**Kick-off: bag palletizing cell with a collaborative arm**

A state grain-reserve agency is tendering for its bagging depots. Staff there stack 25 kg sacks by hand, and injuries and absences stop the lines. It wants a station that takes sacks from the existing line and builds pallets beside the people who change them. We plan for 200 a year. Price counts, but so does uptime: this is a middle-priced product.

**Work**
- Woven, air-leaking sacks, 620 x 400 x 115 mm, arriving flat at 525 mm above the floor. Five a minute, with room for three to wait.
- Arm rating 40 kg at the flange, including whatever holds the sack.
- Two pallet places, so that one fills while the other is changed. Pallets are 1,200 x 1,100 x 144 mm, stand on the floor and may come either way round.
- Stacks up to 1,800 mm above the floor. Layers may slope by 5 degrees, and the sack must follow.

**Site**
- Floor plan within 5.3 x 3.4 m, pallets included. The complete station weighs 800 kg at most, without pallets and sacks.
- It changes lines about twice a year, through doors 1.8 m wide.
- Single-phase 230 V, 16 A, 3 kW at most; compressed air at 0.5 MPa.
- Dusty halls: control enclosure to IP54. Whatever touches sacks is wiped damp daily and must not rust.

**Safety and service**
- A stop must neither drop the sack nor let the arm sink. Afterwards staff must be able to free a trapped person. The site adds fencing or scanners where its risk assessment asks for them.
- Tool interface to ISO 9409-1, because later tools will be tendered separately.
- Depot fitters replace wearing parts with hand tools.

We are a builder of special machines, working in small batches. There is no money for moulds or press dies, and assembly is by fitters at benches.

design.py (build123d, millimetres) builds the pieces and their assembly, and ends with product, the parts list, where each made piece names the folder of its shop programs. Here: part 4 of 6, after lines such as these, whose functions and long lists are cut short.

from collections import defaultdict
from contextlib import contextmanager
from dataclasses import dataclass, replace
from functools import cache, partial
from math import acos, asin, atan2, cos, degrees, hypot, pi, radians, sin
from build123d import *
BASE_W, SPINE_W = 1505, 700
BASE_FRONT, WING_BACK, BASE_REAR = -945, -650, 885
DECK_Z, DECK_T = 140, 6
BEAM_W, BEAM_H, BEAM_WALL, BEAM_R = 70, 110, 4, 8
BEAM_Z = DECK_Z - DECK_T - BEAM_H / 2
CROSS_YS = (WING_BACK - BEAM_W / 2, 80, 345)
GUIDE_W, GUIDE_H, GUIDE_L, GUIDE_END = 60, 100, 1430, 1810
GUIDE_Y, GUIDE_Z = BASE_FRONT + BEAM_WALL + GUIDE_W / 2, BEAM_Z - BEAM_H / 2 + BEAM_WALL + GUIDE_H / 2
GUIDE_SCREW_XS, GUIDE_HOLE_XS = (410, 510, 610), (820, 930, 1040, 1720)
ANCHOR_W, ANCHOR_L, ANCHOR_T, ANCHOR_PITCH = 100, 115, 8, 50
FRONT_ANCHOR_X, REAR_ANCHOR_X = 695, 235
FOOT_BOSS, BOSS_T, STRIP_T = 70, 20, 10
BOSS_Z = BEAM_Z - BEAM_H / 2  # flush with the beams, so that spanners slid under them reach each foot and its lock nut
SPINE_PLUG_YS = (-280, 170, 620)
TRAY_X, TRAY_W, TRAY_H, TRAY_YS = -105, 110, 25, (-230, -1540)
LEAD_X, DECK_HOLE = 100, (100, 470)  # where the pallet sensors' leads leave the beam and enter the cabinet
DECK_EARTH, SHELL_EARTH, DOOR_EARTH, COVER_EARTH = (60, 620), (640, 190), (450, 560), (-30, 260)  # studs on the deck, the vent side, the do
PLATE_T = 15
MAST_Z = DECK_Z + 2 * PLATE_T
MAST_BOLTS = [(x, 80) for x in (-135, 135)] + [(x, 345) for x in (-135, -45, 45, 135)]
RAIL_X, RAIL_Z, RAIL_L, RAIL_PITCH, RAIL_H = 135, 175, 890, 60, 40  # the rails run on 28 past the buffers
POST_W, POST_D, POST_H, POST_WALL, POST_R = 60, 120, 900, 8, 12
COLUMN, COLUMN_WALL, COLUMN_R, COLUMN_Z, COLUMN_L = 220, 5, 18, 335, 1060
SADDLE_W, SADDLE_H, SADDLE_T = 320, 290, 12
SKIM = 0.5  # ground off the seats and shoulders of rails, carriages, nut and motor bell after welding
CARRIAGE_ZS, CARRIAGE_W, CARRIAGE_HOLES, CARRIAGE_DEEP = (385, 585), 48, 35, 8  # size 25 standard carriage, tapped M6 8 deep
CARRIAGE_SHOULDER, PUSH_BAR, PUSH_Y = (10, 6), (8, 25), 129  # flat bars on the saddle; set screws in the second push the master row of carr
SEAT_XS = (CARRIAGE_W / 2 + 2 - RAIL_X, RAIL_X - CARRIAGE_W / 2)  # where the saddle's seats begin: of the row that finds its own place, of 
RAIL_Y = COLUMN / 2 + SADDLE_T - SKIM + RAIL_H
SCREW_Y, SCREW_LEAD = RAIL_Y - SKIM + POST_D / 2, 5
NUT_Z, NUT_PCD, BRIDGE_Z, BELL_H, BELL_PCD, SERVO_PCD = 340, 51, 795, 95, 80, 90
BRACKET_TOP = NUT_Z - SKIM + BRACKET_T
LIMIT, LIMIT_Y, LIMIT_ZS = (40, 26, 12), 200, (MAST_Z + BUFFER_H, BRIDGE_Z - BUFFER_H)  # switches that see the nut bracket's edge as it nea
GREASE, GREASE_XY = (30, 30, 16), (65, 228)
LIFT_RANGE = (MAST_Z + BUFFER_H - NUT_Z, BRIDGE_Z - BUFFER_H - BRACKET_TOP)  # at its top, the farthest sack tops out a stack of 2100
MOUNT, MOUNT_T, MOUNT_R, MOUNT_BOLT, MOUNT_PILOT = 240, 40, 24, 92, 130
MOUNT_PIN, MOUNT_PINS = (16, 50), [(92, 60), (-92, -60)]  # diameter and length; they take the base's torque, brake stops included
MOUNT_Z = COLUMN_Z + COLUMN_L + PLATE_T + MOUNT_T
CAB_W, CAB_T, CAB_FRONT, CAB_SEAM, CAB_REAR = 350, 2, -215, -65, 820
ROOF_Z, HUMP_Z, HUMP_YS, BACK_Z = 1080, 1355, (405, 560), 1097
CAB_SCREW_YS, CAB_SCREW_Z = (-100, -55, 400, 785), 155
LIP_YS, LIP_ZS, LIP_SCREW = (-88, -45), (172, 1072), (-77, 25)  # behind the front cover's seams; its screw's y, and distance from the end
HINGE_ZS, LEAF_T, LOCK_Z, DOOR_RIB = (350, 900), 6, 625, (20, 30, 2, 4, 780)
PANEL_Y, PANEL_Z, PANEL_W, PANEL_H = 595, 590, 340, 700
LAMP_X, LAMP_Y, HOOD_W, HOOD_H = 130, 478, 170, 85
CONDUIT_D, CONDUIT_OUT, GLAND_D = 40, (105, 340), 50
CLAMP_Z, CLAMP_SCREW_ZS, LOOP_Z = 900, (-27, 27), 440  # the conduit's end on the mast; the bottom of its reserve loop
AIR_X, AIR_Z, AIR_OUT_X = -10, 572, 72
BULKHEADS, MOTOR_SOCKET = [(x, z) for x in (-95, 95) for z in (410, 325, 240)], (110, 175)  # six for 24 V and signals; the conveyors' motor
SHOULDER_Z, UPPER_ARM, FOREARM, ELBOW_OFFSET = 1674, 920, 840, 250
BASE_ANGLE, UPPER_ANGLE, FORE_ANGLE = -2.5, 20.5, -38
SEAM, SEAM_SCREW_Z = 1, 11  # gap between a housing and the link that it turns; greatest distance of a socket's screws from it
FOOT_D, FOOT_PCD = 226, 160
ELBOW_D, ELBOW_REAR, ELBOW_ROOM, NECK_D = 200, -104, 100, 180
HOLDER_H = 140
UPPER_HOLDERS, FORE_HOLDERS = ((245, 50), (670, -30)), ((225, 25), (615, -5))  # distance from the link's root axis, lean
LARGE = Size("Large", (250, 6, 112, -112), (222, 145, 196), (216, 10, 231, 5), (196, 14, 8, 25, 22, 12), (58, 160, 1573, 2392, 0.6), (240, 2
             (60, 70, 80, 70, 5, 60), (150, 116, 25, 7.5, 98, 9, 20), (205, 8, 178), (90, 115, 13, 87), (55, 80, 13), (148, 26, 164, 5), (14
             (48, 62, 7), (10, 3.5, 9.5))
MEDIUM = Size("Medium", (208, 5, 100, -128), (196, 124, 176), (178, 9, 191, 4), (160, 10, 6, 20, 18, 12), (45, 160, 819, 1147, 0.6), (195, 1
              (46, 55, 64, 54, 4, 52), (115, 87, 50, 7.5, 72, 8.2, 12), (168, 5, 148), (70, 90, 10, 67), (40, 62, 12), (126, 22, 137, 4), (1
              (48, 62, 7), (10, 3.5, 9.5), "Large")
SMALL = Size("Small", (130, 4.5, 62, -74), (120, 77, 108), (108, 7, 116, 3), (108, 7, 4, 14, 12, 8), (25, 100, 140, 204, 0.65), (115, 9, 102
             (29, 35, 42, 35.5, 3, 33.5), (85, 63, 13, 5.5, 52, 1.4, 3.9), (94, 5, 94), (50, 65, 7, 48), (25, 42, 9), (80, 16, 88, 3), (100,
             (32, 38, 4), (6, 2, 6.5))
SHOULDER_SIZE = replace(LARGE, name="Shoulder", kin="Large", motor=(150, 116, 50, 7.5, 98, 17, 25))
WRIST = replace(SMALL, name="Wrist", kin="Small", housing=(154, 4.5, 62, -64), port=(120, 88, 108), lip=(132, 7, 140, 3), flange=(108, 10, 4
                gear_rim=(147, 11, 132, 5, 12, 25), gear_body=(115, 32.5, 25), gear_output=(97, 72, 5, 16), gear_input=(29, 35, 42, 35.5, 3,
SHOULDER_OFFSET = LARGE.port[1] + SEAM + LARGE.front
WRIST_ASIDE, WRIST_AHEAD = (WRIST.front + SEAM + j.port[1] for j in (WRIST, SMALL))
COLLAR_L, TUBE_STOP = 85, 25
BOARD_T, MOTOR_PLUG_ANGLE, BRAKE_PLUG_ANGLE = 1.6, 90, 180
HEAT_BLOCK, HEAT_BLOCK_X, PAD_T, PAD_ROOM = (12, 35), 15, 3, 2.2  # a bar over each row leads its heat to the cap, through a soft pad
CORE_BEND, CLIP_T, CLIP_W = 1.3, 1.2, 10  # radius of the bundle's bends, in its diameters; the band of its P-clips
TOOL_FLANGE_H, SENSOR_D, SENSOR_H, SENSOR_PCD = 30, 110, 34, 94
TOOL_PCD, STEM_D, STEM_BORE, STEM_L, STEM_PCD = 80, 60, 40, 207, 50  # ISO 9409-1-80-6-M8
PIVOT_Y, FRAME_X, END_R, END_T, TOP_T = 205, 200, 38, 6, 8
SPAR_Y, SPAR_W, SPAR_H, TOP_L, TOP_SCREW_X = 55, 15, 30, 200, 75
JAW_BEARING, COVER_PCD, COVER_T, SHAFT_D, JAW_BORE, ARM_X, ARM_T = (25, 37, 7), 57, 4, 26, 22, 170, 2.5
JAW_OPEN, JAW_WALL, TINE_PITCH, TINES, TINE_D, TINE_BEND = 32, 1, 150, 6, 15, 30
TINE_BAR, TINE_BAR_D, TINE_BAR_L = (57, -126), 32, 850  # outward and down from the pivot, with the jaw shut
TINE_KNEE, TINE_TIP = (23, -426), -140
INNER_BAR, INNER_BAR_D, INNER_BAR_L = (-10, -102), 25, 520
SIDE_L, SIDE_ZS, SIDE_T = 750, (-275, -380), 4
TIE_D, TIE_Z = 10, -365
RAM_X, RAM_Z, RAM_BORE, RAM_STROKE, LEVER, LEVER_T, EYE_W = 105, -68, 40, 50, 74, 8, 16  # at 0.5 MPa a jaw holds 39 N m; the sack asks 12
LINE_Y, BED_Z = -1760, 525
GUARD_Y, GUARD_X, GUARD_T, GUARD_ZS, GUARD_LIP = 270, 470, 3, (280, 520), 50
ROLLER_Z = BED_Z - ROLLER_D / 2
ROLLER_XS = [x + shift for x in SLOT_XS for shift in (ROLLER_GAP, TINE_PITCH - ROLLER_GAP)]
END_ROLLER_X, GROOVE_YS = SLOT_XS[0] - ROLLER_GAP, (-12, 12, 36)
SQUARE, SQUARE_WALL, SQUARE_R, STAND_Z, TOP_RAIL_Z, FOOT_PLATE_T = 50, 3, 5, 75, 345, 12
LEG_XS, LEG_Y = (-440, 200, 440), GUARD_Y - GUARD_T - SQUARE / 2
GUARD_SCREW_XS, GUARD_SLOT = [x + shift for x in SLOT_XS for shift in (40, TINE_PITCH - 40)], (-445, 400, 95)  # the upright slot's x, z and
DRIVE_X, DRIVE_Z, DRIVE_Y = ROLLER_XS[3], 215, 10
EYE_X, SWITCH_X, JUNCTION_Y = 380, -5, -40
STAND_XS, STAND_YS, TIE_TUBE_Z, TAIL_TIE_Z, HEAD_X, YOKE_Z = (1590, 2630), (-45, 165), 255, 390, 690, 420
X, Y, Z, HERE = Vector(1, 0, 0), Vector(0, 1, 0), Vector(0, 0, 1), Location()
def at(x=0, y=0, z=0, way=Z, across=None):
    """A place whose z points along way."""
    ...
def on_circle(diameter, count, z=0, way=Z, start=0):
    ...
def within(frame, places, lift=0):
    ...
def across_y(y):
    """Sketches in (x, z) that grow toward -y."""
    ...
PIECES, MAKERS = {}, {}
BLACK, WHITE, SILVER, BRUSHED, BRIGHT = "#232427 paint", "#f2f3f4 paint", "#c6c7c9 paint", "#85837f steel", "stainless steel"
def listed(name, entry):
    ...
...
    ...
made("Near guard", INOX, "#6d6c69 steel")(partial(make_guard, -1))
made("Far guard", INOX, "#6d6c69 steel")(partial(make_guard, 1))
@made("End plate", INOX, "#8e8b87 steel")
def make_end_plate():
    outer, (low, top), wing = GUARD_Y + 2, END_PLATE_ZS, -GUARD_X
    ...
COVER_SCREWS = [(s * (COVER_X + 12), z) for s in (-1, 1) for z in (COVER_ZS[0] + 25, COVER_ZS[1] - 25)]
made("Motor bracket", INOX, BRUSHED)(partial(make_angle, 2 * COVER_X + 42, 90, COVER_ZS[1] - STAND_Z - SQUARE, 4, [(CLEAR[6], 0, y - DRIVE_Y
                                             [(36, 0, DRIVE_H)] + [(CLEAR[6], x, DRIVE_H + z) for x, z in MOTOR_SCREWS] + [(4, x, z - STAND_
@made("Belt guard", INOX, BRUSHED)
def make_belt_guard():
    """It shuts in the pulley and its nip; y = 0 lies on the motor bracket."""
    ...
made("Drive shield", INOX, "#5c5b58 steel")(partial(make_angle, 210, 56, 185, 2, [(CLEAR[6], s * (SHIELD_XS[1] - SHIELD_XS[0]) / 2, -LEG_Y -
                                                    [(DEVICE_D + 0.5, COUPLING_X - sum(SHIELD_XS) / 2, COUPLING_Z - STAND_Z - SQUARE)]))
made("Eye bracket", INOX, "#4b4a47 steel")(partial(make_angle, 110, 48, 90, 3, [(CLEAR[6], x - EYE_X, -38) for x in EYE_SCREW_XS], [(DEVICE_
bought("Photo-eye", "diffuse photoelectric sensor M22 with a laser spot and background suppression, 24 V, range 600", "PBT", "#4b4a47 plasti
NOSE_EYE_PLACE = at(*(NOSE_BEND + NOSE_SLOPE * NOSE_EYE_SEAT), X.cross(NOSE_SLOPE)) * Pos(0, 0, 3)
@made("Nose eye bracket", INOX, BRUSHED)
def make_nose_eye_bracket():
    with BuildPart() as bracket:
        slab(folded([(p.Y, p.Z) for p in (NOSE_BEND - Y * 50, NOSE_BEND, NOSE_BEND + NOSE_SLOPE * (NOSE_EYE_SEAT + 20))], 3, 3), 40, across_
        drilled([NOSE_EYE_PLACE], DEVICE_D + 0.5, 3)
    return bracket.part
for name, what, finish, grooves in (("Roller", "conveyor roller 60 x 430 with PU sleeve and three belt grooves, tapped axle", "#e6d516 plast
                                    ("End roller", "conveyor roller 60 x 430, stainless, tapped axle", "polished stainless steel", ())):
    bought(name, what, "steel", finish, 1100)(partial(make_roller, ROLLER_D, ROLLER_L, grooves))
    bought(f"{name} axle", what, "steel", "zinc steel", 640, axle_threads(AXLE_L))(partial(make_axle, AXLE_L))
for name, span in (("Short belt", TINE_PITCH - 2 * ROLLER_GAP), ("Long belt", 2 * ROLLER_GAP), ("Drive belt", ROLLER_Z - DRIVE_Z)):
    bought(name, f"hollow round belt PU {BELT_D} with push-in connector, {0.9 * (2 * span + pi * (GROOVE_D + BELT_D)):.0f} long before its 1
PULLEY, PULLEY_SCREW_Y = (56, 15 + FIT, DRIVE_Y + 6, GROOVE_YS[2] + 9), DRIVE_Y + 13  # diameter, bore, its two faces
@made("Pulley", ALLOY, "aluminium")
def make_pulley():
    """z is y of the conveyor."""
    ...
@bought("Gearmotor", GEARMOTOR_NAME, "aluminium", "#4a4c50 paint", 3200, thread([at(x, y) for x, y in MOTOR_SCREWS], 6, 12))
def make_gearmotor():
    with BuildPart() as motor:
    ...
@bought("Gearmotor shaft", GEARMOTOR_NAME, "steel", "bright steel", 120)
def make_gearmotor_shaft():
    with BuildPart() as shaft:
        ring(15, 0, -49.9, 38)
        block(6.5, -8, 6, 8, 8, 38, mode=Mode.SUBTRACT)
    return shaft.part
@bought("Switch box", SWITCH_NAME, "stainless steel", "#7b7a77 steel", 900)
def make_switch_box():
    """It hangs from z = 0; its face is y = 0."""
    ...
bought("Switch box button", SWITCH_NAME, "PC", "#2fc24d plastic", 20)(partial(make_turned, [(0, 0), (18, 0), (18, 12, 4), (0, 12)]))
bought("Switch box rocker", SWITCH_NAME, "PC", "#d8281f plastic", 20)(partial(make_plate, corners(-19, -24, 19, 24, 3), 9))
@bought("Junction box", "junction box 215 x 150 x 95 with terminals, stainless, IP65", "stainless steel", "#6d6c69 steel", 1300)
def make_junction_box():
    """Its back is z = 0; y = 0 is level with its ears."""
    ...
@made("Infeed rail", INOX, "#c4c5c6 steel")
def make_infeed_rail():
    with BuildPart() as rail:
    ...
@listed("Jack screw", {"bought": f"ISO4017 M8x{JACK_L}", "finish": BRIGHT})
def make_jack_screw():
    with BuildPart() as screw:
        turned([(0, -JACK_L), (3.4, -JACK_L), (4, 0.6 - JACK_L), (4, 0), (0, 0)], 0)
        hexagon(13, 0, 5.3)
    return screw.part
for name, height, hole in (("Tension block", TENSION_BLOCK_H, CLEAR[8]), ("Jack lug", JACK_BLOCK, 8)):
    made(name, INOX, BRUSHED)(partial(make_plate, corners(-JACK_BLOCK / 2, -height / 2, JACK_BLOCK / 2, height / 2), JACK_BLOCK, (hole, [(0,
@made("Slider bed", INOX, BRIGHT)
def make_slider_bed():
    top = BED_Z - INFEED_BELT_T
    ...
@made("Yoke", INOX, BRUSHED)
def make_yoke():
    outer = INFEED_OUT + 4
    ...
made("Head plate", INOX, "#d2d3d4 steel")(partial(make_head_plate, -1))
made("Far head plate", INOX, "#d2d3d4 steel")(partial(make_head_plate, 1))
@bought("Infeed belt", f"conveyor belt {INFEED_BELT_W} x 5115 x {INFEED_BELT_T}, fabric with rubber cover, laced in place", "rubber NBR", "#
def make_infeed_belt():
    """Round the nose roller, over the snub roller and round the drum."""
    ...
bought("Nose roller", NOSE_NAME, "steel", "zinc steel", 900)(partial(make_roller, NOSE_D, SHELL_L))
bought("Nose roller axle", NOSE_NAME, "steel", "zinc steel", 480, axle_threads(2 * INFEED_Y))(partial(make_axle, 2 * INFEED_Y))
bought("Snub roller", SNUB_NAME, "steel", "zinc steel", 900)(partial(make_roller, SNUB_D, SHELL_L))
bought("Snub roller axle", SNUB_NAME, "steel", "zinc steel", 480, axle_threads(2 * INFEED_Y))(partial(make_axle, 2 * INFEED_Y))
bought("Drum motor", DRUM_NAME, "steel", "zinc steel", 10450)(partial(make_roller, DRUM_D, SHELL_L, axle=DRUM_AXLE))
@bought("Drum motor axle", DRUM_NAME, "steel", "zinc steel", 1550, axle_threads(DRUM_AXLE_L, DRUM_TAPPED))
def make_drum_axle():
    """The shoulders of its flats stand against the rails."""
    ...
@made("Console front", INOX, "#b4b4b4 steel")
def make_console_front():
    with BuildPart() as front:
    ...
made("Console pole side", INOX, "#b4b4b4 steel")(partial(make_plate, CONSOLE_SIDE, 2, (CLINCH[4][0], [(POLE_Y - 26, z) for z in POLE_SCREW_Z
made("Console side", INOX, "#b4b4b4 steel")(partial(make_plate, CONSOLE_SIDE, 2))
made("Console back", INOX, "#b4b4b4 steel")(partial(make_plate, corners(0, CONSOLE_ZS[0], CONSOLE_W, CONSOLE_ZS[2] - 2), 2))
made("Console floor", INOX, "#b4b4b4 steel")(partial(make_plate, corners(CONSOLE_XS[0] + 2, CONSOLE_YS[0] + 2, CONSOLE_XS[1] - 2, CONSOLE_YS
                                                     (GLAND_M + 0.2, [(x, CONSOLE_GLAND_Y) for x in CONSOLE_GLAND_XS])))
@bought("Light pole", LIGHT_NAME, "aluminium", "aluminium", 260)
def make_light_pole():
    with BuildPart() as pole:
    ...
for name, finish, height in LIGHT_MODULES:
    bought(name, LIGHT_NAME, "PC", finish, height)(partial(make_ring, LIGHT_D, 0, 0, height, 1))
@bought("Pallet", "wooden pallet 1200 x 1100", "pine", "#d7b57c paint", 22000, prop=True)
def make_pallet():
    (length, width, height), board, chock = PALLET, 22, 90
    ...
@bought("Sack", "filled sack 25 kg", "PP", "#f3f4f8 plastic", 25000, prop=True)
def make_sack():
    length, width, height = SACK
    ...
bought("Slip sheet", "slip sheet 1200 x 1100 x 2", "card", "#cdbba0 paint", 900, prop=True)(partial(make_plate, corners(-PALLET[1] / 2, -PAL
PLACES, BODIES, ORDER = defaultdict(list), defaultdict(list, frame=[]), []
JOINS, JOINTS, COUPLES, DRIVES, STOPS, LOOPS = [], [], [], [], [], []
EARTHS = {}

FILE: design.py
class Bench:
    """Puts copies on one body, in the order of assembly. Places and ways count in its frame."""

    def __init__(self, body="frame", frame=HERE, steps=ORDER, name=None):
        self.body, self.frame, self.steps, self.name = body, frame, steps, name

    def on(self, body=None, frame=HERE):
        return Bench(body or self.body, self.frame * frame, self.steps, self.name)

    def point(self, *xyz):
        return rounded((self.frame * Pos(*xyz)).position)

    def way(self, way):
        return rounded((self.frame * Pos(way)).position - self.frame.position, 6)

    def copy(self, piece, place=HERE, body=None):
        PLACES[piece].append(self.frame * place)
        BODIES[body or self.body].append(name := f"{piece}-{len(PLACES[piece])}")
        return name

    def step(self, names, way=Z, travel=150, **how):
        self.steps.append({"put": list(names), **(how if {"in_place", "path"} & how.keys() else {"from": self.way(way), "travel": travel, **how})})
        return names

    def put(self, piece, *places, way=Z, travel=150, **joins):
        """One step; a join names what each new copy is joined to."""
        names = self.step([self.copy(piece, place) for place in places or [HERE]], way, travel)
        for kind, others in joins.items():
            JOINS.extend([name, other, kind] for name in names for other in ([others] if isinstance(others, str) else others))
        return names[0] if len(names) == 1 else names

    def unit(self, *parts, place=HERE, way=Z, travel=150, **how):
        """The parts of one bought unit: a piece, or (piece, body), or (piece, body, its place in the unit)."""
        parts = [(p, None, HERE) if isinstance(p, str) else (*p, HERE)[:3] for p in parts]
        return self.step([self.copy(piece, place * own, body) for piece, body, own in parts], way, travel, **how)

    def each(self, piece, places, travel, then=None):
        """Copies that go in down their own z, a step for each direction; then is a further move outward."""
        ways = defaultdict(list)
        for place in places:
            ways[rounded(Plane(place).z_dir, 6)].append(self.copy(piece, place))
        return [name for way, names in ways.items() for name in self.step(names, Vector(way), travel, **({"path": [self.way(Vector(way) * travel), self.way(then)]} if then else {}))]

    def screws(self, standard, size, length, places, lift=0, travel=None, then=None):
        piece = f"{SCREW_NAMES[standard]} M{size}x{length}"
        if piece not in PIECES:
            listed(piece, {"bought": f"{standard} M{size}x{length}", "finish": BRIGHT, **SCREW_STEELS.get(piece, {})})(partial(make_screw, standard, size, length))
        return self.each(piece, within(HERE, places, lift), travel or length + 2, then)

    def clinch(self, size, places, wall, sheet):
        """Clinch nuts in the back of a sheet; the places lie on its face."""
        JOINS.extend([nut, sheet, "press"] for nut in self.each(f"Clinch nut M{size}", [p * Pos(0, 0, -wall) * Rot(180, 0, 0) for p in places], 5))

    def rivet(self, places, tube):
        JOINS.extend([nut, tube, "stake"] for nut in self.each("Rivet nut M6", places, 15))

    def feet(self, piece, nut, places, plate_z):
        """Levelling feet, each with a lock nut against its plate."""
        size, _, height = NUTS[nut]
        for place in places:
            with self.aside(f"foot {len(PLACES[piece]) + 1} M{size}", -Z, 60, frame=place) as foot:
                foot.put(piece)
                foot.put(nut, Pos(0, 0, plate_z - height), travel=80)

    def earth(self, name, place, metal, *way_out):
        """A welded stud, bare of paint, with its terminal and nut."""
        place = place * Pos(0, 0, 2)
        names = [self.copy(piece, place * Pos(0, 0, z)) for piece, z in (("Earth stud", 0), ("Earth terminal", 0), ("Nut M6", 2))]
        for copy in names:
            self.step([copy], path=[self.way(move) for move in (Plane(place).z_dir * 20, *way_out)])
        JOINS.append([names[0], metal, "weld"])
        EARTHS[name] = (self.body, self.frame * place)

    def device(self, piece, place, wall, reach=42):
        """A unit through a panel, with its nut behind."""
        name = self.each(piece, [place], reach)[0]
        self.each("Panel nut", [place * Pos(0, 0, -wall) * Rot(180, 0, 0)], reach)
        return name

    @contextmanager
    def aside(self, name, way=Z, travel=300, body=None, frame=HERE, **how):
        """What is put inside is built aside, and then comes in as one."""
        group = Bench(body or self.body, self.frame * frame, [], name)
        yield group
        self.steps.append({"group": name, "steps": group.steps})
        self.step([f"@{name}"], way, travel, **how)

    def joint(self, name, moves, point=(0, 0, 0), axis=Z, kind="hinge", **more):
        JOINTS.append({"name": name, "type": kind, "on": self.body, "moves": moves, "at": self.point(*point), "axis": self.way(axis), **more})


def rounded(vector, digits=3):
    return tuple(round(v, digits) + 0.0 for v in vector)


# Cap screws of the sizes that clamp the arm's flanges are plated steel of class 10.9, the rest stainless; all are set with threadlocker, which is no piece here
CAP, BUTTON, SUNK = "ISO4762", "ISO7380", "ISO10642"
SIDES = (-1, 1)
floor = Bench()

# ---------------------------------------- Base ----------------------------------------

with floor.aside("base", Z, 100) as base:
    front = base.put("Front beam", at(BASE_W / 2, BASE_FRONT + BEAM_W / 2, BEAM_Z, -X, -Y))
    spines = [base.put("Spine beam", at(s * (SPINE_W - BEAM_W) / 2, BASE_FRONT + BEAM_W, BEAM_Z, Y, X * s), weld=front) for s in SIDES]
    with base.aside("rear beam") as beam:
        rear = beam.put("Rear beam", at(-SPINE_W / 2, BASE_REAR - BEAM_W / 2, BEAM_Z, X, Y), weld=spines)
        for s in SIDES:
            beam.put("Anchor nut plate", at(s * REAR_ANCHOR_X, BASE_REAR - BEAM_WALL, GUIDE_Z, -Y), way=X * s, travel=180, weld=rear)
    crosses = base.put("Cross beam", *[at(-CROSS_L / 2, y, BEAM_Z, X, Y) for y in CROSS_YS], weld=spines)
    wings, bosses = [], []
    for s, spine in zip(SIDES, spines):
        end = base.put("Wing end", at(s * (BASE_W - BEAM_W) / 2, BASE_FRONT + BEAM_W, BEAM_Z, Y, X * s), weld=front)
        wings += [end, base.put("Wing beam", at(s * SPINE_W / 2, WING_BACK - BEAM_W / 2, BEAM_Z, X * s, Y), weld=[spine, end])]
        inset = BEAM_W + FOOT_BOSS / 2
        for x, y, neighbours in ((BASE_W / 2 - inset, BASE_FRONT + inset, [front, end]), (SPINE_W / 2 - inset, BASE_REAR - inset, [rear, spine]), (SPINE_W / 2 - inset, CROSS_YS[1] - inset + BEAM_W / 2, [crosses[1], spine])):
            base.put("Foot boss", Pos(s * x, y, BOSS_Z), weld=neighbours)
            bosses.append(Pos(s * x, y, 0))
    base.put("Front deck", Pos(0, 0, DECK_Z - DECK_T), weld=[front, *spines, crosses[0], *wings])
    deck = base.put("Deck", Pos(0, 0, DECK_Z - DECK_T), weld=[rear, *spines, *crosses[1:]])
    base.put("Mast pad", Pos(0, 0, DECK_Z), weld=deck)
    base.put("Lug", *[at(s * (CAB_IN - LUG[1]), y, CAB_SCREW_Z, X * s) for s in SIDES for y in CAB_SCREW_YS], weld=deck)
    base.put("Beam grommet", *[at(s * LEAD_X, BASE_FRONT + BEAM_W, BEAM_Z, Y) for s in SIDES], way=Y, travel=10, snap=front)
    for s, spine in zip(SIDES, spines):
        base.put("Hole plug", *[at(s * SPINE_W / 2, y, BEAM_Z, X * s) for y in SPINE_PLUG_YS], way=X * s, travel=10, snap=spine)
    base.put("Deck grommet", Pos(*DECK_HOLE, DECK_Z), travel=12, snap=deck)
    base.earth("base", Pos(*DECK_EARTH, DECK_Z), deck)
    base.feet("Base foot", "Thin nut M16", bosses, BOSS_Z)
for s in SIDES:
    with floor.aside(f"guide {'left' if s < 0 else 'right'}", X * s, 400) as guide:
        tube = guide.put("Pallet guide", at(s * GUIDE_END, GUIDE_Y, GUIDE_Z, X * -s, -Y))
        guide.put("Nut strip", at(0, GUIDE_Y - GUIDE_W / 2 + BEAM_WALL, GUIDE_Z, Y, X * s), way=X * -s, travel=380, weld=tube)
    floor.put("Pallet sensor", at(s * PALLET_SENSOR_X, GUIDE_Y + GUIDE_W / 2, GUIDE_Z, Y), way=Y, travel=45)
    floor.screws(BUTTON, 10, 20, [at(s * x, BASE_FRONT, GUIDE_Z, -Y) for x in GUIDE_SCREW_XS])
    for place in (Pos(s * FRONT_ANCHOR_X, BASE_FRONT, 0), Pos(s * REAR_ANCHOR_X, BASE_REAR, 0) * Rot(0, 0, 180)):
        floor.on(frame=place).put("Anchor", way=-Y)
        floor.on(frame=place).screws(CAP, 10, 25, [at(t * ANCHOR_PITCH / 2, -ANCHOR_T, GUIDE_Z, -Y) for t in SIDES])

# ---------------------------------------- Lift ----------------------------------------

BRIDGE_T = PLATE_T - SKIM
BELL_Z = BRIDGE_Z + BRIDGE_T
with floor.aside("mast", Z, 100) as mast:
    foot = mast.put("Mast foot", Pos(0, 0, MAST_Z - PLATE_T))
    posts = mast.put("Mast post", *[Pos(s * RAIL_X, SCREW_Y, MAST_Z) for s in SIDES], weld=foot)
    mast.put("Bridge", Pos(0, 0, BRIDGE_Z), way=Y, weld=posts)
    for s, post in zip(SIDES, posts):
        mast.put("Rail shoulder", *[at(s * RAIL_X + t * CHANNEL_X, RAIL_Y - SKIM, RAIL_Z + RAIL_L / 2, Z * -t, X * t) for t in SIDES], way=-Y, travel=20, weld=post)
    low_buffers = mast.each("Buffer", [at(x, y, MAST_Z) for x, y in BUFFER_SPOTS], 15)
    top_buffers = mast.each("Buffer", [at(x, y, BRIDGE_Z, -Z) for x, y in BUFFER_SPOTS], 15)
    for z in LIMIT_ZS:
        limit = mast.on(frame=at(POST_W / 2 - RAIL_X, LIMIT_Y, z, X))
        limit.each("Limit switch", [HERE], 5, X * 250)
        limit.screws(CAP, 4, 16, [at(y, 0, LIMIT[2] - 4) for y in LIMIT_SCREW_YS], travel=25, then=X * 250)
    anchor = mast.on(frame=Pos(-RAIL_X, SCREW_Y + POST_D / 2, CLAMP_Z))
    anchor.put("Conduit clamp", way=Y)
    anchor.screws(CAP, 6, 16, [at(0, 8, z, Y) for z in CLAMP_SCREW_ZS])
    for s in SIDES:
        rail = mast.on(frame=Pos(s * RAIL_X, RAIL_Y, 0) * Rot(0, 0, 180))
        rail.put("Rail", Pos(0, 0, RAIL_Z), way=Y, travel=50)
        rail.screws(CAP, 6, 20, [at(0, 13, RAIL_Z + z, Y) for z in RAIL_HOLE_ZS])
        for z in CARRIAGE_ZS:
            rail.on("column").put("Carriage", Pos(0, 0, z), travel=RAIL_Z + RAIL_L + 50 - z)
    with mast.aside("column", -Y, 300, "column") as column:
        tube = column.put("Column", Pos(0, 0, COLUMN_Z))
        column_cap = column.put("Column cap", Pos(0, 0, COLUMN_Z + COLUMN_L), weld=tube)
        column.each("Cable gland", [at(z=COLUMN_Z + COLUMN_L + PLATE_T)], 15)  # the spiral cable hangs from it
        saddle = column.put("Saddle", across_y(SADDLE_Y).location, way=Y, weld=tube)
        bracket = column.put("Nut bracket", Pos(0, 0, NUT_Z - SKIM), way=Y, weld=saddle)
        column.put("Carriage shoulder", at(SEAT_XS[1], SADDLE_Y, COLUMN_Z + SADDLE_H / 2, -Z, -X), way=Y, travel=20, weld=saddle)
        column.put("Push bar", Pos(SADDLE_W / 2, 0, 0), way=X, travel=20, weld=saddle)
        column.put("Grease block", Pos(*GREASE_XY, BRACKET_TOP), travel=20)
        column.screws(CAP, 4, 20, [at(x, y, BRACKET_TOP + GREASE[2] - 4) for x, y in GREASE_SCREWS])
    saddle_screws = [at(x, COLUMN / 2, z, -Y) for x, z in SADDLE_HOLES]
    mast.on("column").each("Set screw M6x8", [at(RAIL_X + CARRIAGE_W / 2 + 8, PUSH_Y, z, X) for z in PUSH_ZS], 12)
    mast.on("column").each("Washer M6", saddle_screws, 20)
    mast.on("column").screws(CAP, 6, 20, saddle_screws, WASHERS[6][2])
    spindle = mast.on(frame=Pos(0, SCREW_Y, BELL_Z))
    with spindle.aside("motor bell", Z, 100) as bell:
        housing = bell.put("Motor bell")
        outer, inner = bell.unit("Thrust bearing outer ring", ("Thrust bearing inner ring", "lift screw"), place=Pos(0, 0, BELL_LIP), travel=100)
        bell.put("Bearing clamp", travel=100)
        bell.screws(CAP, 5, 16, on_circle(CLAMP_RING_PCD, 6, CLAMP_RING_TOP), travel=85)
    spindle.each("Washer M8", on_circle(BELL_PCD, 4, -BRIDGE_T, -Z), 20)
    spindle.screws(CAP, 8, 30, on_circle(BELL_PCD, 4, -BRIDGE_T, -Z), WASHERS[8][2])
    screw, nut = spindle.unit(("Ball screw", "lift screw", Pos(0, 0, BELL_LIP)), ("Ball nut", "column", Pos(0, 0, NUT_Z - BELL_Z)), way=-Z, travel=800)
    spindle.on("column").screws(CAP, 6, 25, [at(x, y, NUT_Z - BELL_Z - 10, -Z) for x, y in NUT_HOLES])
    spindle.on("lift screw").put("Lock nut", Pos(0, 0, BELL_LIP + THRUST_W), travel=80)
    coupling = spindle.on("lift screw").put("Coupling", Pos(0, 0, 38), travel=60, clamp=screw)
    servo, shaft = spindle.unit("Lift servo", ("Lift servo shaft", "lift screw"), place=Pos(0, 0, BELL_H), travel=50)
    spindle.screws(CAP, 6, 20, on_circle(SERVO_PCD, 4, BELL_H + 8, start=45))
    JOINS += [[outer, housing, "press"], [inner, screw, "press"], [shaft, coupling, "clamp"]]
floor.screws(CAP, 12, 30, [at(x, y, MAST_Z) for x, y in MAST_BOLTS])
floor.joint("lift", "column", (0, 0, MOUNT_Z), kind="slide", range=LIFT_RANGE, after={"shoulder": -15})  # its whole stroke needs the gripper clear of the conveyor
floor.joint("lift screw", "lift screw", (0, SCREW_Y, BELL_Z))
COUPLES.append({"follows": "lift screw", "drive": "lift", "ratio": -360 / SCREW_LEAD, "between": [screw, nut], "unit": True})
DRIVES.append({"joint": "lift", "by": [servo, shaft], "rated": 2700, "peak": 8000, "speed": 100, "brake": True})
STOPS += [{"joint": "lift", "at": end, "between": [bracket, buffers[0]]} for end, buffers in zip(LIFT_RANGE, (low_buffers, top_buffers))]

# ---------------------------------------- Cabinet ----------------------------------------

PANEL = at(LUG[1] - CAB_IN, PANEL_Y, PANEL_Z, X, Y)
floor.put("Foot gasket", travel=1600, glue=deck)
with floor.aside("cabinet", Z, 1300) as cabinet:
    vent_side = cabinet.put("Vent side")
    cabinet.put("Lug", *within(PANEL, [Pos(x, y, -LUG[1]) for x, y in PANEL_SCREWS]), way=X, weld=vent_side)
    back = cabinet.put("Cabinet back", way=X, weld=vent_side)
    roof = cabinet.put("Cabinet roof", way=X, weld=[vent_side, back])
    door_side = cabinet.put("Door side", way=X, weld=[back, roof])
    for s, side, screw in zip(SIDES, (vent_side, door_side), lip_screws(CAB_IN)):
        lip = cabinet.put("Seam lip", Pos(0, 0, sum(LIP_ZS) / 2) * Rot(0, 90 - 90 * s, 0), way=-Y, travel=60, weld=side)
        cabinet.clinch(4, [screw], CAB_T, lip)
    cabinet.earth("shell", at(-CAB_IN, *SHELL_EARTH, X), vent_side)
    for sheet, places in ((vent_side, within(VENT_PLACES[0], VENT_SCREWS)), (door_side, hinge_screws(-1, CAB_X)),
                          (back, within(VENT_PLACES[1], VENT_SCREWS) + within(SCREEN_PLACE, screen_screws(SCREEN)) + within(Pos(0, LAMP_Y, HUMP_Z), HOOD_SCREWS))):
        cabinet.clinch(4, places, CAB_T, sheet)
    cabinet.put("Column wiper", way=-Z, travel=20, glue=roof)
    cabinet.put("Cover wiper", way=-Y, travel=200, glue=roof)
    for piece, place in zip(("Filter fan", "Exit filter"), VENT_PLACES):
        cabinet.each(piece, [place], 60)
        cabinet.screws(BUTTON, 4, 10, within(place, VENT_SCREWS, 4))
    JOINS.append([*cabinet.on(frame=SCREEN_PLACE).unit("Touchscreen", "Touchscreen glass", travel=50), "glue"])
    cabinet.screws(BUTTON, 4, 12, within(SCREEN_PLACE, screen_screws(SCREEN), 8))
    for piece, (x, z) in BACK_DEVICES.items():
        label = 2 * (piece == "Stop button")
        if label:
            cabinet.each("Stop label", [at(x, CAB_REAR, z, Y)], 20)
        cabinet.device(piece, at(x, CAB_REAR + label, z, Y), CAB_T + label)
    for s in SIDES:
        cabinet.device("Beacon", at(s * LAMP_X, LAMP_Y, HUMP_Z), CAB_T)
    cabinet.put("Lamp hood", Pos(0, LAMP_Y, HUMP_Z))
    cabinet.screws(CAP, 4, 10, within(Pos(0, LAMP_Y, HUMP_Z + 4), HOOD_SCREWS))
    cabinet.put("Conduit gland", Pos(*CONDUIT_OUT, ROOF_Z), travel=20)
    cabinet.each("Gland nut", [at(*CONDUIT_OUT, ROOF_Z - CAB_T, -Z)], 20)
with floor.aside("front cover", path=[(0, 0, 30), (0, -220, 0)]) as cover:  # lifted 30, it clears the cable tray
    face = cover.put("Cabinet front")
    cover.earth("cover", at(COVER_EARTH[0], CAB_FRONT + CAB_T, COVER_EARTH[1], Y), face)
    cover.clinch(4, AIR_SCREWS, CAB_T, face)
    cover.put("Panel grommet", at(AIR_OUT_X, CAB_FRONT, AIR_Z, -Y), way=-Y, travel=10, snap=face)
    for x, z in BULKHEADS:
        cover.device("Bulkhead socket", at(x, CAB_FRONT, z, -Y), CAB_T)
    motor_socket = at(MOTOR_SOCKET[0], CAB_FRONT, MOTOR_SOCKET[1], -Y)
    cover.device("Motor socket", motor_socket, CAB_T)
    cover.unit("Air unit", *[("Air bowl", None, Pos(x, AIR_Y, -22)) for x in AIR_XS], ("Air knob", None, Pos(AIR_XS[0], AIR_Y, 0)),
               ("Air gauge", None, at(AIR_XS[0], AIR_Y - 24, 0, -Y)), place=Pos(AIR_X, CAB_FRONT, AIR_Z), way=-Y)
    cover.screws(BUTTON, 4, 8, AIR_SCREWS, 3)
floor.screws(BUTTON, 5, 12, [place for s in SIDES for place in cabinet_screws(s, CAB_SCREW_YS)])
floor.screws(BUTTON, 4, 10, lip_screws(CAB_X))
floor.each("Motor plug", [motor_socket], 20)
with floor.on(frame=PANEL).aside("switchgear", Z, 400) as panel:
    panel.clinch(4, [at(x, y, 2.5) for x, y in PANEL_THREADS], 2.5, panel.put("Backplate"))
    for piece, (_, _, height, *_, (x, y)) in SCREWED_GEAR.items():
        panel.put(piece, Pos(x, y, 2.5))
        panel.screws(BUTTON, 4, 8, [at(x + dx, y + dy, 4.5) for dx, dy in gear_screws(height)])
    rails = panel.put("Long DIN rail", *[Pos(DIN_X, y, 2.5) for y in DIN_ROWS])
    panel.screws(BUTTON, 4, 8, [at(DIN_X + x, y, 3.5) for y in DIN_ROWS for x in DIN_SCREW_XS])
    for piece, (*_, seats) in CLIPPED_GEAR.items():
        for x, row in seats:
            panel.put(piece, Pos(x, DIN_ROWS[row], 2.5), snap=rails[row])
floor.on(frame=PANEL).screws(CAP, 5, 12, [at(x, y, 2.5) for x, y in PANEL_SCREWS])
with floor.aside("door", X, 100, "door", path=[(0, -20, 0), (100, 0, 0)]) as door:
    leaf = door.put("Door")
    door.put("Door rib", Pos(DOOR_X - CAB_T - DOOR_RIB[0] / 2, LOCK_Y - 35, LOCK_Z - DOOR_RIB[4] / 2), way=-X, travel=30, weld=leaf)
    door.earth("door", at(DOOR_X - CAB_T, *DOOR_EARTH, -X), leaf)
    door.clinch(4, hinge_screws(1, DOOR_X), CAB_T, leaf)
    door.put("Door gasket", way=-X, travel=30, glue=leaf)
    for z in HINGE_ZS:
        door.unit(("Hinge fixed leaf", "frame"), "Hinge moving leaf", place=Pos(*HINGE_AXIS, z), way=X)
    door.screws(BUTTON, 4, 10, hinge_screws(1, DOOR_X + LEAF_T))
    lock = door.on(frame=at(DOOR_X, LOCK_Y, LOCK_Z, X))
    detent = lock.unit("Lock body", ("Lock spindle", "lock"), travel=40)
    lock.each("Panel nut", [at(z=-CAB_T, way=-Z)], 40)
    lock.on("lock").put("Lock tongue", way=-Z, travel=30)
    lock.on("lock").screws(BUTTON, 5, 8, [at(z=-LOCK_L - TONGUE_T - 0.1, way=-Z)])
floor.screws(BUTTON, 4, 10, hinge_screws(-1, CAB_X + LEAF_T))
floor.joint("door", "door", (*HINGE_AXIS, HINGE_ZS[0]), -Z, range=[0, 110], holds_by="hand", after={"lock": 90})
lock.joint("lock", "lock", range=[0, 90], holds_by=detent)
with floor.aside("tray", Z, 100) as tray:
    tray.put("Cable tray", Pos(TRAY_X, 0, DECK_Z))
    tray.each("Tray rest", [at(*TRAY_REST, DECK_Z, -Z)], 15)  # it stands on the pick conveyor's rail
    tray.put("Nut M6", Pos(*TRAY_REST, DECK_Z + 2), travel=15)
floor.screws(BUTTON, 6, 8, [at(x, y, DECK_Z + 2) for x, y in TRAY_SCREWS])

# ---------------------------------------- Arm ----------------------------------------

FORWARD = Vector(sin(radians(BASE_ANGLE)), -cos(radians(BASE_ANGLE)), 0)
SIDEWAYS = Z.cross(FORWARD)
ALONG_UPPER, ALONG_FORE = (FORWARD * cos(radians(a)) + Z * sin(radians(a)) for a in (UPPER_ANGLE, FORE_ANGLE))
SHOULDER = Z * SHOULDER_Z + SIDEWAYS * SHOULDER_OFFSET
ELBOW = SHOULDER + ALONG_UPPER * UPPER_ARM
CARPUS = ELBOW - SIDEWAYS * ELBOW_OFFSET + ALONG_FORE * FOREARM
TOOL = CARPUS + SIDEWAYS * WRIST_ASIDE + FORWARD * WRIST_AHEAD
J1, J2, J3 = at(0, 0, SHOULDER_Z, -Z, SIDEWAYS), at(*SHOULDER, -SIDEWAYS, ALONG_UPPER), at(*(ELBOW - SIDEWAYS * ELBOW_OFFSET), SIDEWAYS, ALONG_FORE)
J4, J5, J6 = at(*CARPUS, SIDEWAYS, -ALONG_FORE), at(*(TOOL - FORWARD * WRIST_AHEAD), FORWARD, -SIDEWAYS), at(*TOOL, -Z, -FORWARD)
KNUCKLE = at(*ELBOW, -SIDEWAYS, -ALONG_UPPER)
TOOL_MOUTH = at(*(TOOL - Z * (SMALL.front + SEAM)), -Z)
GRIPPER = Pos(TOOL - Z * (SMALL.front + SEAM + TOOL_FLANGE_H + SENSOR_H + STEM_L + TOP_Z))
FOOT = Pos(0, 0, MOUNT_Z)

def build_joint(name, j, frame, body, driven, mouth, speed):
    """A whole joint, in its housing on body; its output flange enters the socket at mouth, on the body driven."""
    kit = {"Wrist": SMALL, "Shoulder": LARGE}.get(j.name, j)  # whose bearings, brake and encoders it has
    k, shift, rotor = kit.name, Pos(0, 0, j.back - kit.back), f"{name} rotor"
    motor_shift = shift if j is WRIST else HERE

    def own(kind):
        return f"{j.name} {kind}" if f"{j.name} {kind}" in PIECES else f"{j.kin} {kind}"

    with floor.aside(f"{name} joint", -Plane(frame).z_dir if name in ("base", "shoulder", "elbow") else Plane(frame).x_dir * -1, 60, body, frame) as joint:
        joint.put(own("housing"))
        with joint.aside(f"{name} drive", Z, 230) as drive:
            case = drive.put(own("motor housing"))
            drive.put(f"{k} lead bush", motor_leads(j), way=Plane(motor_leads(j)).z_dir, travel=25, glue=case)
            drive.put(f"{k} wave spring", shift)
            _, inner = drive.unit(f"{k} bearing outer ring", (f"{k} bearing inner ring", rotor), place=shift)  # the outer ring floats on its spring
            stator, _ = drive.unit(own("stator"), own("windings"), place=motor_shift)
            with drive.aside(f"{name} gear", Z, 200, rotor) as gear:
                seat, output_place = Pos(0, 0, j.seat), frame.inverse() * mouth * Pos(0, 0, j.seat - j.front - SEAM)
                _, output, generator = gear.unit((own("reducer case"), body, seat), (own("reducer output"), driven, output_place), (own("wave generator"), rotor, seat))
                shaft = gear.put(own("rotor shaft"), motor_shift, way=-Z, travel=20)
                gear.screws(CAP, j.gear_input[4], 10, rotor_screws(j, j.hub - ROTOR_WEB))
                magnets = gear.put(own("rotor"), motor_shift, way=-Z, glue=shaft)
            drive.unit(f"{k} brake", (f"{k} brake disc", rotor), place=shift, way=-Z)
            drive.screws(CAP, j.brake[3], {5: 10, 4: 10, 3: 8}[j.brake[3]], brake_screws(j, j.back - BRAKE_FLANGE))
            drive.on(rotor).put(f"{k} rotor encoder ring", shift, way=-Z, travel=20)
            drive.on(rotor).each("Set screw M3x6", ring_screws(j, j.bearing[3] + 12), 25)
        joint.screws(CAP, j.gear_rim[3], j.gear_rim[5], rim_screws(j, j.seat + j.gear_rim[1]))
        if j is not MEDIUM:  # through the side port
            joint.put(f"{k} P-clip", clip_seat(j), way=X, travel=70)
            joint.screws(BUTTON, 4, 10, [clip_seat(j)], 2 * CLIP_T)
        out = Bench(driven, mouth, joint.steps)
        with out.aside(f"{name} flange", Z, 260) as lid:
            flange = lid.put(own("output flange"))
            lid.step([lid.copy(own("O-ring"))], in_place="opened")  # stretched over the rim into its groove
            lid.put(own("cable tube"), Pos(0, 0, j.web - cable_tube_length(j)), way=-Z, travel=30, glue=flange)
        out.screws(CAP, j.gear_output[2], j.gear_output[3], output_screws(j, j.web))
        joint.unit((f"{k} tube bearing outer ring", rotor), (f"{k} tube bearing inner ring", driven), place=shift, way=-Z, travel=90)  # the outer ring floats in the shaft
        joint.on(driven).put(f"{k} output encoder ring", shift, way=-Z, travel=90)
        joint.each(f"Standoff M{j.board[3]}", board_screws(j, j.brake_back), 10)
        with joint.aside(f"{name} board", -Z, 90, frame=Pos(0, 0, j.board_z) * Rot(180, 0, 0)) as electronics:
            laminate = electronics.put(own("drive board"))
            electronics.put("Read head", *[at(0, r, 0, -Z, Y) for r in j.readers], way=-Z, travel=10, solder=laminate)
            if kit is not SMALL:
                electronics.put("Power transistor", *[Pos(x, y, BOARD_T) for x, y in transistor_spots(j)], travel=10, solder=laminate)
            electronics.put(own("core grip"), travel=20, snap=laminate)
        joint.screws(CAP, j.board[3], 8, board_screws(j, j.board_z - BOARD_T))
        if kit is SMALL:
            joint.put(own("cap"), Pos(0, 0, j.rear), way=-Z, travel=30)
        else:
            with joint.aside(f"{name} cap", -Z, 50) as cover:
                cap = cover.put(own("cap"), Pos(0, 0, j.rear))
                for s in SIDES:  # bonded with heat-conducting epoxy
                    seat = Pos(s * HEAT_BLOCK_X, j.plugs[0], cap_floor(j))
                    bar = cover.put(own("heat block"), seat, travel=40, glue=cap)
                    cover.put("Thermal pad", seat * Pos(0, 0, heat_block_length(j)), travel=10, glue=bar)
        joint.screws(CAP, j.lip[3], 8 if kit is SMALL else 10, cap_screws(j, j.rear - CAP_SEAT))
    JOINS.extend([[inner, shaft, "press"], [stator, case, "glue"]])
    joint.joint(rotor, rotor)
    sense = Plane(frame).z_dir.dot(AXES[name][0]) * (-1 if AXES[name][2] == body else 1)
    COUPLES.append({"follows": rotor, "drive": name, "ratio": -round(sense) * j.gear[1], "between": [generator, output], "unit": True})
    rated, peak = (min(limit, round(torque * j.gear[1] * j.gear[4])) for limit, torque in zip(j.gear[2:4], j.motor[5:]))
    DRIVES.append({"joint": name, "by": [stator, magnets], "rated": rated, "peak": peak, "speed": speed, "brake": True})


def fasten(body, mouth, j, diameter):
    Bench(body, mouth).screws(SUNK, j.flange[2], j.flange[3], seam_screws(j, diameter), -0.3)


def build_link(name, body, piece, length, root, tip, holders, up):
    """A tube with a collar bonded on each end and pinned by four set screws; root and tip are (size, socket)."""
    start = root[1] * Pos(0, 0, -TUBE_STOP) * Rot(180, 0, 0)
    with floor.aside(name, Plane(start).z_dir, 40, body) as link:
        tube = link.put(piece, start)
        for distance, lean in holders:
            place = at(*(start * Pos(0, 0, distance - root[0].port[1] - TUBE_STOP)).position, Plane(start).z_dir, up * cos(radians(lean)) - SIDEWAYS * sin(radians(lean)))
            band, _ = link.unit("Link band", "Link holder", place=place, way=Plane(start).z_dir, travel=length)
            JOINS.append([band, tube, "clamp"])
            HOLDERS.append((body, place * Pos(HOLDER_H, 0, 0)))
        for j, mouth in (root, tip):
            end = link.on(frame=mouth)
            end.put(f"{j.name} collar", travel=COLLAR_L, glue=tube)
            end.each("Set screw M6x12", within(HERE, tube_screws(COLLAR_D, COLLAR_SCREW_Z), -0.3), 15)


# The ranges are the joints' own. With the conduit fitted, the controller allows less, and keeps the links off each other and off the cabinet
ELBOW_BEND, TURN = UPPER_ANGLE - FORE_ANGLE, [-360, 360]
AXES = {  # axis, the body that carries it, the body that it moves, a point on it, range from the pose as drawn
    "base": (Z, "column", "turret", J1, TURN),
    "shoulder": (SIDEWAYS, "turret", "upper arm", J2, TURN),
    "elbow": (SIDEWAYS, "upper arm", "forearm", J3, [-160 - ELBOW_BEND, 160 - ELBOW_BEND]),
    "wrist 1": (SIDEWAYS, "forearm", "first wrist", J4, TURN),
    "wrist 2": (FORWARD, "first wrist", "second wrist", J5, TURN),
    "tool": (Z, "second wrist", "gripper", J6, TURN),
}
for name, (axis, carrier, moved, frame, limits) in AXES.items():
    Bench(carrier).joint(name, moved, frame.position, axis, range=limits)
HOLDERS = []
top = floor.on("column", FOOT)
mount_plate = top.put("Mount plate", Pos(0, 0, -MOUNT_T))
top.screws(CAP, *MOUNT_SCREW, [at(x, y) for x, y in grid(MOUNT_BOLT, MOUNT_BOLT)])
top.put("Mount pin", *[Pos(x, y, 1 - MOUNT_T - PLATE_T) for x, y in MOUNT_PINS], travel=60, press=[column_cap, mount_plate])
arm_foot = top.put("Arm foot")
top.screws(CAP, *FOOT_SCREW, on_circle(FOOT_PCD, 8, FOOT_FLOOR))
build_joint("base", LARGE, J1, "turret", "column", FOOT * FOOT_MOUTH, 80)
fasten("column", FOOT * FOOT_MOUTH, LARGE, FOOT_D)
JOINS.append([*top.step([top.copy("Foot cover strip")], in_place="wound"), arm_foot, "glue"])  # laid round the foot, over its screws
build_joint("shoulder", SHOULDER_SIZE, J2, "upper arm", "turret", J1 * port_mouth(LARGE), 80)
fasten("turret", J1 * port_mouth(LARGE), LARGE, LARGE.port[0])
build_link("upper link", "upper arm", "Upper arm tube", UPPER_TUBE_L, (LARGE, J2 * port_mouth(LARGE)), (MEDIUM, KNUCKLE * port_mouth(MEDIUM)), UPPER_HOLDERS, ALONG_UPPER.cross(SIDEWAYS))
fasten("upper arm", J2 * port_mouth(LARGE), LARGE, LARGE.port[0])
knuckle = Bench("upper arm", KNUCKLE)
knuckle.put("Elbow housing", way=-X, travel=40)
fasten("upper arm", KNUCKLE * port_mouth(MEDIUM), MEDIUM, MEDIUM.port[0])
knuckle.put("Elbow cap", Pos(0, 0, ELBOW_REAR), way=-Z, travel=30)
knuckle.screws(CAP, MEDIUM.lip[3], 10, cap_screws(MEDIUM, ELBOW_REAR - CAP_SEAT))
build_joint("elbow", MEDIUM, J3, "forearm", "upper arm", KNUCKLE * NECK_MOUTH, 120)
fasten("upper arm", KNUCKLE * NECK_MOUTH, MEDIUM, NECK_D)
build_link("fore link", "forearm", "Forearm tube", FORE_TUBE_L, (MEDIUM, J3 * port_mouth(MEDIUM)), (WRIST, J4 * port_mouth(WRIST)), FORE_HOLDERS, ALONG_FORE.cross(SIDEWAYS))
fasten("forearm", J3 * port_mouth(MEDIUM), MEDIUM, MEDIUM.port[0])
for name, size, frame, body, driven, mouth, speed in (("wrist 1", WRIST, J4, "forearm", "first wrist", J5 * port_mouth(WRIST), 112),
                                                      ("wrist 2", WRIST, J5, "first wrist", "second wrist", J6 * port_mouth(SMALL), 132),
                                                      ("tool", SMALL, J6, "second wrist", "gripper", TOOL_MOUTH, 180)):
    build_joint(name, size, frame, body, driven, mouth, speed)
    fasten(body, frame * port_mouth(size), size, size.port[0])

# ---------------------------------------- Gripper ----------------------------------------

tool = Bench("gripper", TOOL_MOUTH)
tool.put("Tool flange", travel=30)
fasten("gripper", TOOL_MOUTH, SMALL, SMALL.port[0])
tool = tool.on(frame=Pos(0, 0, TOOL_FLANGE_H))
sensor = tool.put("Force sensor", travel=20)
tool.screws(CAP, 6, 20, SENSOR_SCREWS, 10)
tool = tool.on(frame=Pos(0, 0, SENSOR_H))
tool.put("Dowel", TOOL_DOWEL * Pos(0, 0, -14), travel=20, press=sensor)
stem = tool.put("Stem", travel=20)
tool.screws(CAP, 8, 25, TOOL_SCREWS, 12)
CONDUIT_END = GRIPPER * Pos(0, 0, 178) * Rot(0, 0, -35)
floor.on("gripper").put("Conduit end", CONDUIT_END, way=-Z, clamp=stem)
JAWS = (("far", HERE), ("near", Rot(0, 0, 180)))
JAW = Pos(0, PIVOT_Y, 0) * Rot(JAW_OPEN, 0, 0)
RAM = at(*RAM_PIVOT, lever_pin(JAW_OPEN) - RAM_PIVOT, X)


def along_x(x, y=0, z=0):
    """For a plate drawn in the jaw's (y, z), or a bar along the pivot."""
    return at(x, y, z, X, Y)


def build_jaw(jaw):
    shaft = jaw.put("Jaw shaft", along_x(0))
    jaw.put("Lever", along_x(POST_X), way=X, weld=shaft)
    arms = [jaw.put("Swing arm", along_x(s * (ARM_X + ARM_T / 2) - ARM_T / 2), way=X * s, travel=80, weld=shaft) for s in SIDES]
    bar = jaw.put("Tine bar", at(0, *TINE_BAR, X, SHANK), way=X, travel=650, weld=arms)
    inner = jaw.put("Inner bar", along_x(0, *INNER_BAR), way=X, travel=480, weld=arms)
    hangers = jaw.put("Hanger", *[Pos(x, 0, 0) for x in HANGER_XS], way=-Z, travel=100, weld=inner)
    tines = jaw.put("Tine", *[Pos(x, 0, 0) for x in TINE_XS], way=SHANK, travel=30, weld=bar)
    JOINS.extend([hanger, tine, "weld"] for hanger, tine in zip(hangers, tines[1:]))
    outward = X.cross(SHANK)
    tie = Vector(0, *TINE_BAR) + SHANK * ((TIE_Z - TINE_BAR[1]) / SHANK.Z) + outward * (TINE_D + TIE_D) / 2
    tube = jaw.put("Tie tube", along_x(*tie), way=outward, travel=30, weld=tines)
    jaw.put("Side plate", across_y(HANGER_Y).location, way=-Y, travel=30)
    jaw.screws(SUNK, 4, 8, [at(x, HANGER_Y - SIDE_T + 0.3, z, -Y) for x in HANGER_XS for z in SIDE_SCREW_ZS])
    for x, tine in zip(TINE_XS, tines):
        jaw.put("Tine tip", at(x, TINE_TIP, TINE_KNEE[1], -Y), way=-Y, travel=15, press=tine)
    for s in SIDES:
        jaw.put("Shaft collar", at(s * (FRAME_X - 0.5), 0, 0, X * -s, Z), way=X * s, travel=45, clamp=shaft)  # closes the gap before the bearing
        jaw.put("Tine bar plug", at(s * TINE_BAR_L / 2, *TINE_BAR, X * s), way=X * s, travel=15, press=bar)
        jaw.put("Inner bar plug", at(s * INNER_BAR_L / 2, *INNER_BAR, X * s), way=X * s, travel=15, press=inner)
        jaw.put("Tie tube plug", at(s * TIE_X, tie.Y, tie.Z, X * s), way=X * s, travel=15, press=tube)
    return shaft


with floor.aside("gripper", -Z, 60, "gripper", GRIPPER) as hand:
    hand.put("Top plate", Pos(0, 0, END_R))
    for _, turn in JAWS:
        half = hand.on(frame=turn)
        half.put("Spar", Pos(0, -SPAR_Y, SPAR_Z), way=-Z)
        half.screws(CAP, 6, 20, [at(s * TOP_SCREW_X, -SPAR_Y, TOP_Z) for s in SIDES])
        half.put("Cylinder post", Pos(POST_X, -SPAR_Y, 0), way=-Z)
        half.screws(CAP, 6, 40, [at(POST_X + x, -SPAR_Y, END_R) for x in POST_SCREW_XS])
    plates = []
    for _, turn in JAWS:
        half = hand.on(frame=turn)
        plates.append(half.put("Frame plate", along_x(FRAME_X), way=X))
        half.screws(CAP, 6, 16, [at(FRAME_X + END_T, y, z, X) for y, z in SPAR_SCREWS])
        if len(plates) == 1:
            shafts = []
            for side, other in JAWS:
                with hand.aside(f"{side} jaw", -X, 40, f"{side} jaw", other * JAW) as jaw:
                    shafts.append(build_jaw(jaw))
    for (side, turn), shaft in zip(JAWS, shafts):
        half, name = hand.on(frame=turn), f"{side} jaw"
        for s, plate in zip((1, -1), plates if side == "far" else plates[::-1]):
            seat = half.on(frame=at(s * FRAME_X, PIVOT_Y, 0, X * s))
            outer, inner = seat.unit("Jaw bearing outer ring", ("Jaw bearing inner ring", name), travel=30)
            seat.put("Bearing cover", Pos(0, 0, END_T), travel=20)
            seat.screws(CAP, 4, 10, on_circle(COVER_PCD, 4, END_T + COVER_T, start=45))
            JOINS += [[outer, plate, "press"], [inner, shaft, "press"]]
        barrel, piston = half.unit(("Cylinder", f"{side} cylinder"), ("Piston rod", f"{side} rod", Pos(0, 0, RAM_OUT)), place=RAM, path=[half.way(move) for move in (X * -30, Y * -45, Z * -500)])
        half.each("Shoulder screw", [at(*(RAM_PIVOT - X * EYE_W / 2), -X)], 31)
        half.on(name).each("Shoulder screw", [at(*(lever_pin(JAW_OPEN) - X * EYE_W / 2), -X)], 31)
        half.on(name).each("Thin nut M8", [at(*(lever_pin(JAW_OPEN) + X * (EYE_W / 2 + LEVER_T)), X)], 8)
        half.joint(name, name, (0, PIVOT_Y, 0), X, range=[-JAW_OPEN - 1, 11])
        half.joint(f"{side} cylinder", f"{side} cylinder", RAM_PIVOT, X, range=[-3, 3])
        half.on(f"{side} cylinder", RAM).joint(f"{side} stroke", f"{side} rod", kind="slide", range=[-RAM_OUT, RAM_STROKE - RAM_OUT])
        LOOPS.append({"between": [f"{side} rod", name], "at": half.point(*lever_pin(JAW_OPEN)), "axis": half.way(X)})
        STOPS += [{"joint": f"{side} stroke", "at": end, "between": [piston, barrel]} for end in (-RAM_OUT, RAM_STROKE - RAM_OUT)]
        DRIVES.append({"joint": f"{side} stroke", "by": [barrel, piston], "rated": 528, "peak": 754, "speed": 100, "brake": True})  # the brake is the air that the valve's pilot checks lock in
    hand.put("Valve", Pos(0, 0, TOP_Z), travel=20)
    hand.screws(CAP, 4, 10, [at(x, y, TOP_Z + 3) for x, y in VALVE_SCREWS])
Bench("gripper", GRIPPER).screws(CAP, 6, 20, on_circle(STEM_PCD, 6, END_R, -Z, 30))

# ---------------------------------------- Conveyors ----------------------------------------

LINE = Pos(0, LINE_Y, 0)


def along_y(x, y, z, across=X):
    return at(x, y, z, Y, across)


def fit_roller(bench, piece, name, x, z, way=Z, travel=80):
    axle, shell = bench.unit(f"{piece} axle", (piece, name), place=along_y(x, 0, z), way=way, travel=travel)
    bench.joint(name, name, (x, 0, z), Y)
    return axle, shell


def stand(bench, legs):
    """Foot plates under legs, which are (copy, x, y); returns the places for their feet."""
    for leg, x, y in legs:
        bench.put("Foot plate", Pos(x, y, STAND_Z - FOOT_PLATE_T), way=-Z, travel=20, weld=leg)
    return [Pos(x, y, 0) for _, x, y in legs]


def leg_nuts(side):
    """Where the infeed is screwed to the pick conveyor."""
    return [at(LEG_XS[2] + HALF, side * LEG_Y + dy, TIE_TUBE_Z, X) for dy in (-9, 9)]


with floor.aside("pick conveyor", -Y, 300, frame=LINE) as pick:
    legs, lows, tops = {}, [], []
    for s in SIDES:
        if s > 0:
            ends = [pick.put(piece, along_y(x, -CROSS_RAIL_L / 2, z, across), way=Y, weld=other) for piece, x, z, across, other in (
                ("End rail", LEG_XS[0], LOW_RAIL_Z, -X, legs[0, -1]), ("Cross rail", LEG_XS[2], LOW_RAIL_Z, X, legs[2, -1]), ("Motor rail", DRIVE_X, LOW_RAIL_Z, Z, lows[0]),
                ("Cross rail", LEG_XS[0], TOP_RAIL_Z, X, tops[0]), ("Cross rail", LEG_XS[2], TOP_RAIL_Z, X, tops[0]))]
        tops.append(pick.put("Top rail", at(RAIL_START, s * LEG_Y, TOP_RAIL_Z, X, Y * s), way=Y * s, weld=ends[3:] if s > 0 else []))
        for k, x in enumerate(LEG_XS):
            legs[k, s] = pick.put("Rear leg" if k == 2 else "Leg", Pos(x, s * LEG_Y, STAND_Z), way=Y * s, weld=[tops[-1], *([ends[k // 2]] if s > 0 and k != 1 else [])])
        lows.append(pick.put("Long rail", at(LEG_XS[0] + HALF, s * LEG_Y, LOW_RAIL_Z, X, Z), way=Y * s, weld=[legs[0, s], legs[1, s], *(ends[2:3] if s > 0 else [])]))
        pick.put("Short rail", at(LEG_XS[1] + HALF, s * LEG_Y, LOW_RAIL_Z, X, Z), way=Y * s, weld=[legs[1, s], legs[2, s]])
    pick.put("Floor pan", Pos(0, 0, STAND_Z - 1.5), way=-Z, travel=20, weld=ends[2])
    pick.put("Nose eye bracket", travel=20, weld=ends[3])
    pick.feet("Conveyor foot", "Nut M12", stand(pick, [(leg, LEG_XS[k], s * LEG_Y) for (k, s), leg in legs.items()]), STAND_Z - FOOT_PLATE_T)
    pick.earth("conveyor", Pos(LEG_XS[0], 150, STAND_Z + SQUARE), ends[0])
    pick.device("Photo-eye", NOSE_EYE_PLACE, 3, 25)
    motor_nuts, junction_nuts = [at(DRIVE_X, y, STAND_Z + SQUARE) for y in DRIVE_SCREW_YS], [at(RAIL_START, y, LOW_RAIL_Z, -X) for y in JUNCTION_SCREW_YS]
    pick.rivet(motor_nuts, ends[2])
    pick.rivet(junction_nuts, ends[0])
    for s, rail in zip(SIDES, tops):
        pick.rivet([at(x, s * (LEG_Y + HALF), TOP_RAIL_Z, Y * s) for x in GUARD_SCREW_XS], rail)
        pick.rivet(leg_nuts(s), legs[2, s])
    switch_nuts, shield_nuts = [at(x, -LEG_Y, TOP_RAIL_Z - HALF, -Z) for x in SWITCH_SCREW_XS], [at(x, -LEG_Y, STAND_Z + SQUARE) for x in SHIELD_XS]
    pick.rivet(switch_nuts, tops[0])
    pick.rivet(shield_nuts, lows[0])
    pick.put("Motor bracket", Pos(DRIVE_X, DRIVE_Y + 4, STAND_Z + SQUARE))
    pick.screws(CAP, 6, 16, motor_nuts, 4)
    drive = pick.on(frame=along_y(DRIVE_X, 0, DRIVE_Z))
    motor, shaft = drive.unit("Gearmotor", ("Gearmotor shaft", "pulley"), place=Pos(0, 0, DRIVE_Y), way=-Z, travel=50)
    drive.screws(CAP, 6, 12, [at(x, y, DRIVE_Y + 4) for x, y in MOTOR_SCREWS])
    pulley = drive.on("pulley").put("Pulley", travel=40)
    drive.on("pulley").each("Set screw M6x16", [at(22.5, 0, PULLEY_SCREW_Y, X)], 25)
    pick.joint("pulley", "pulley", (DRIVE_X, 0, DRIVE_Z), Y)
    DRIVES.append({"joint": "pulley", "by": [motor, shaft], "rated": 3, "peak": 6, "speed": 960})
    pick.unit("Switch box", ("Switch box button", None, at(-22, 0, -100, -Y)), ("Switch box rocker", None, at(42, 0, -76, -Y)), place=Pos(SWITCH_X, 4 - GUARD_Y, TOP_RAIL_Z - HALF), way=-Y)
    pick.screws(CAP, 6, 16, switch_nuts, 2)
    pick.put("Drive shield", Pos(sum(SHIELD_XS) / 2, SHIELD_Y, STAND_Z + SQUARE), way=-Y)
    pick.screws(CAP, 6, 16, shield_nuts, 2)
    pick.device("Air coupling", at(COUPLING_X, SHIELD_Y - 2, COUPLING_Z, -Y), 2)
    pick.put("Junction box", at(RAIL_START, JUNCTION_Y, LOW_RAIL_Z, -X, -Y), way=-X)
    pick.screws(CAP, 6, 16, junction_nuts, 2)
    for s, piece in ((1, "Far guard"), (-1, "Near guard")):
        with pick.aside(piece.lower(), Y * s, 150) as wall:
            wall.clinch(6, end_screws(s) + EYE_SCREWS * (s > 0), GUARD_T, wall.put(piece))
        pick.screws(BUTTON, 6, 16, [at(x, s * GUARD_Y, TOP_RAIL_Z, Y * s) for x in GUARD_SCREW_XS])
        if s > 0:
            fit_roller(pick, "End roller", "end roller", END_ROLLER_X, ROLLER_Z, -Y)
            rollers = [fit_roller(pick, "Roller", f"roller {k + 1}", x, ROLLER_Z, -Y)[1] for k, x in enumerate(ROLLER_XS)]
        pick.screws(BUTTON, 8, 16, [at(x, s * GUARD_Y, ROLLER_Z, Y * s) for x in (END_ROLLER_X, *ROLLER_XS)])
        if s > 0:
            driven = ROLLER_XS.index(DRIVE_X)
            belt = pick.copy("Drive belt", along_y(DRIVE_X, GROOVE_YS[2], DRIVE_Z, Z))
            pick.step([belt], in_place="wound")
            COUPLES.append({"follows": f"roller {driven + 1}", "drive": "pulley", "between": [rollers[driven], pulley], "belt": belt})
            for k in sorted(range(len(rollers) - 1), key=lambda k: abs(k + 0.5 - driven)):
                belt = pick.copy("Long belt" if k % 2 else "Short belt", along_y(ROLLER_XS[k], GROOVE_YS[k % 2], ROLLER_Z))
                pick.step([belt], in_place="wound")
                follower, driver = (k, k + 1) if k < driven else (k + 1, k)
                COUPLES.append({"follows": f"roller {follower + 1}", "drive": f"roller {driver + 1}", "between": [rollers[follower], rollers[driver]], "belt": belt})
    pick.step([pick.copy("Belt guard", Pos(DRIVE_X, DRIVE_Y + 4, 0))], path=[(0, 50, 0), (0, 0, -27), (0, 300, 0)])
    pick.screws(CAP, 4, 6, [at(DRIVE_X + x, DRIVE_Y + 5.5, z, Y) for x, z in COVER_SCREWS], travel=300)
    pick.put("End plate", way=-X)
    pick.screws(BUTTON, 6, 10, end_screws(-1) + end_screws(1), 2)
    pick.put("Eye bracket", Pos(EYE_X, GUARD_Y, GUARD_ZS[1]))
    pick.screws(BUTTON, 6, 10, EYE_SCREWS, 3)
    pick.device("Photo-eye", at(EYE_X - 25, GUARD_Y - 3, GUARD_ZS[1] + 55, -Y), 3, 25)
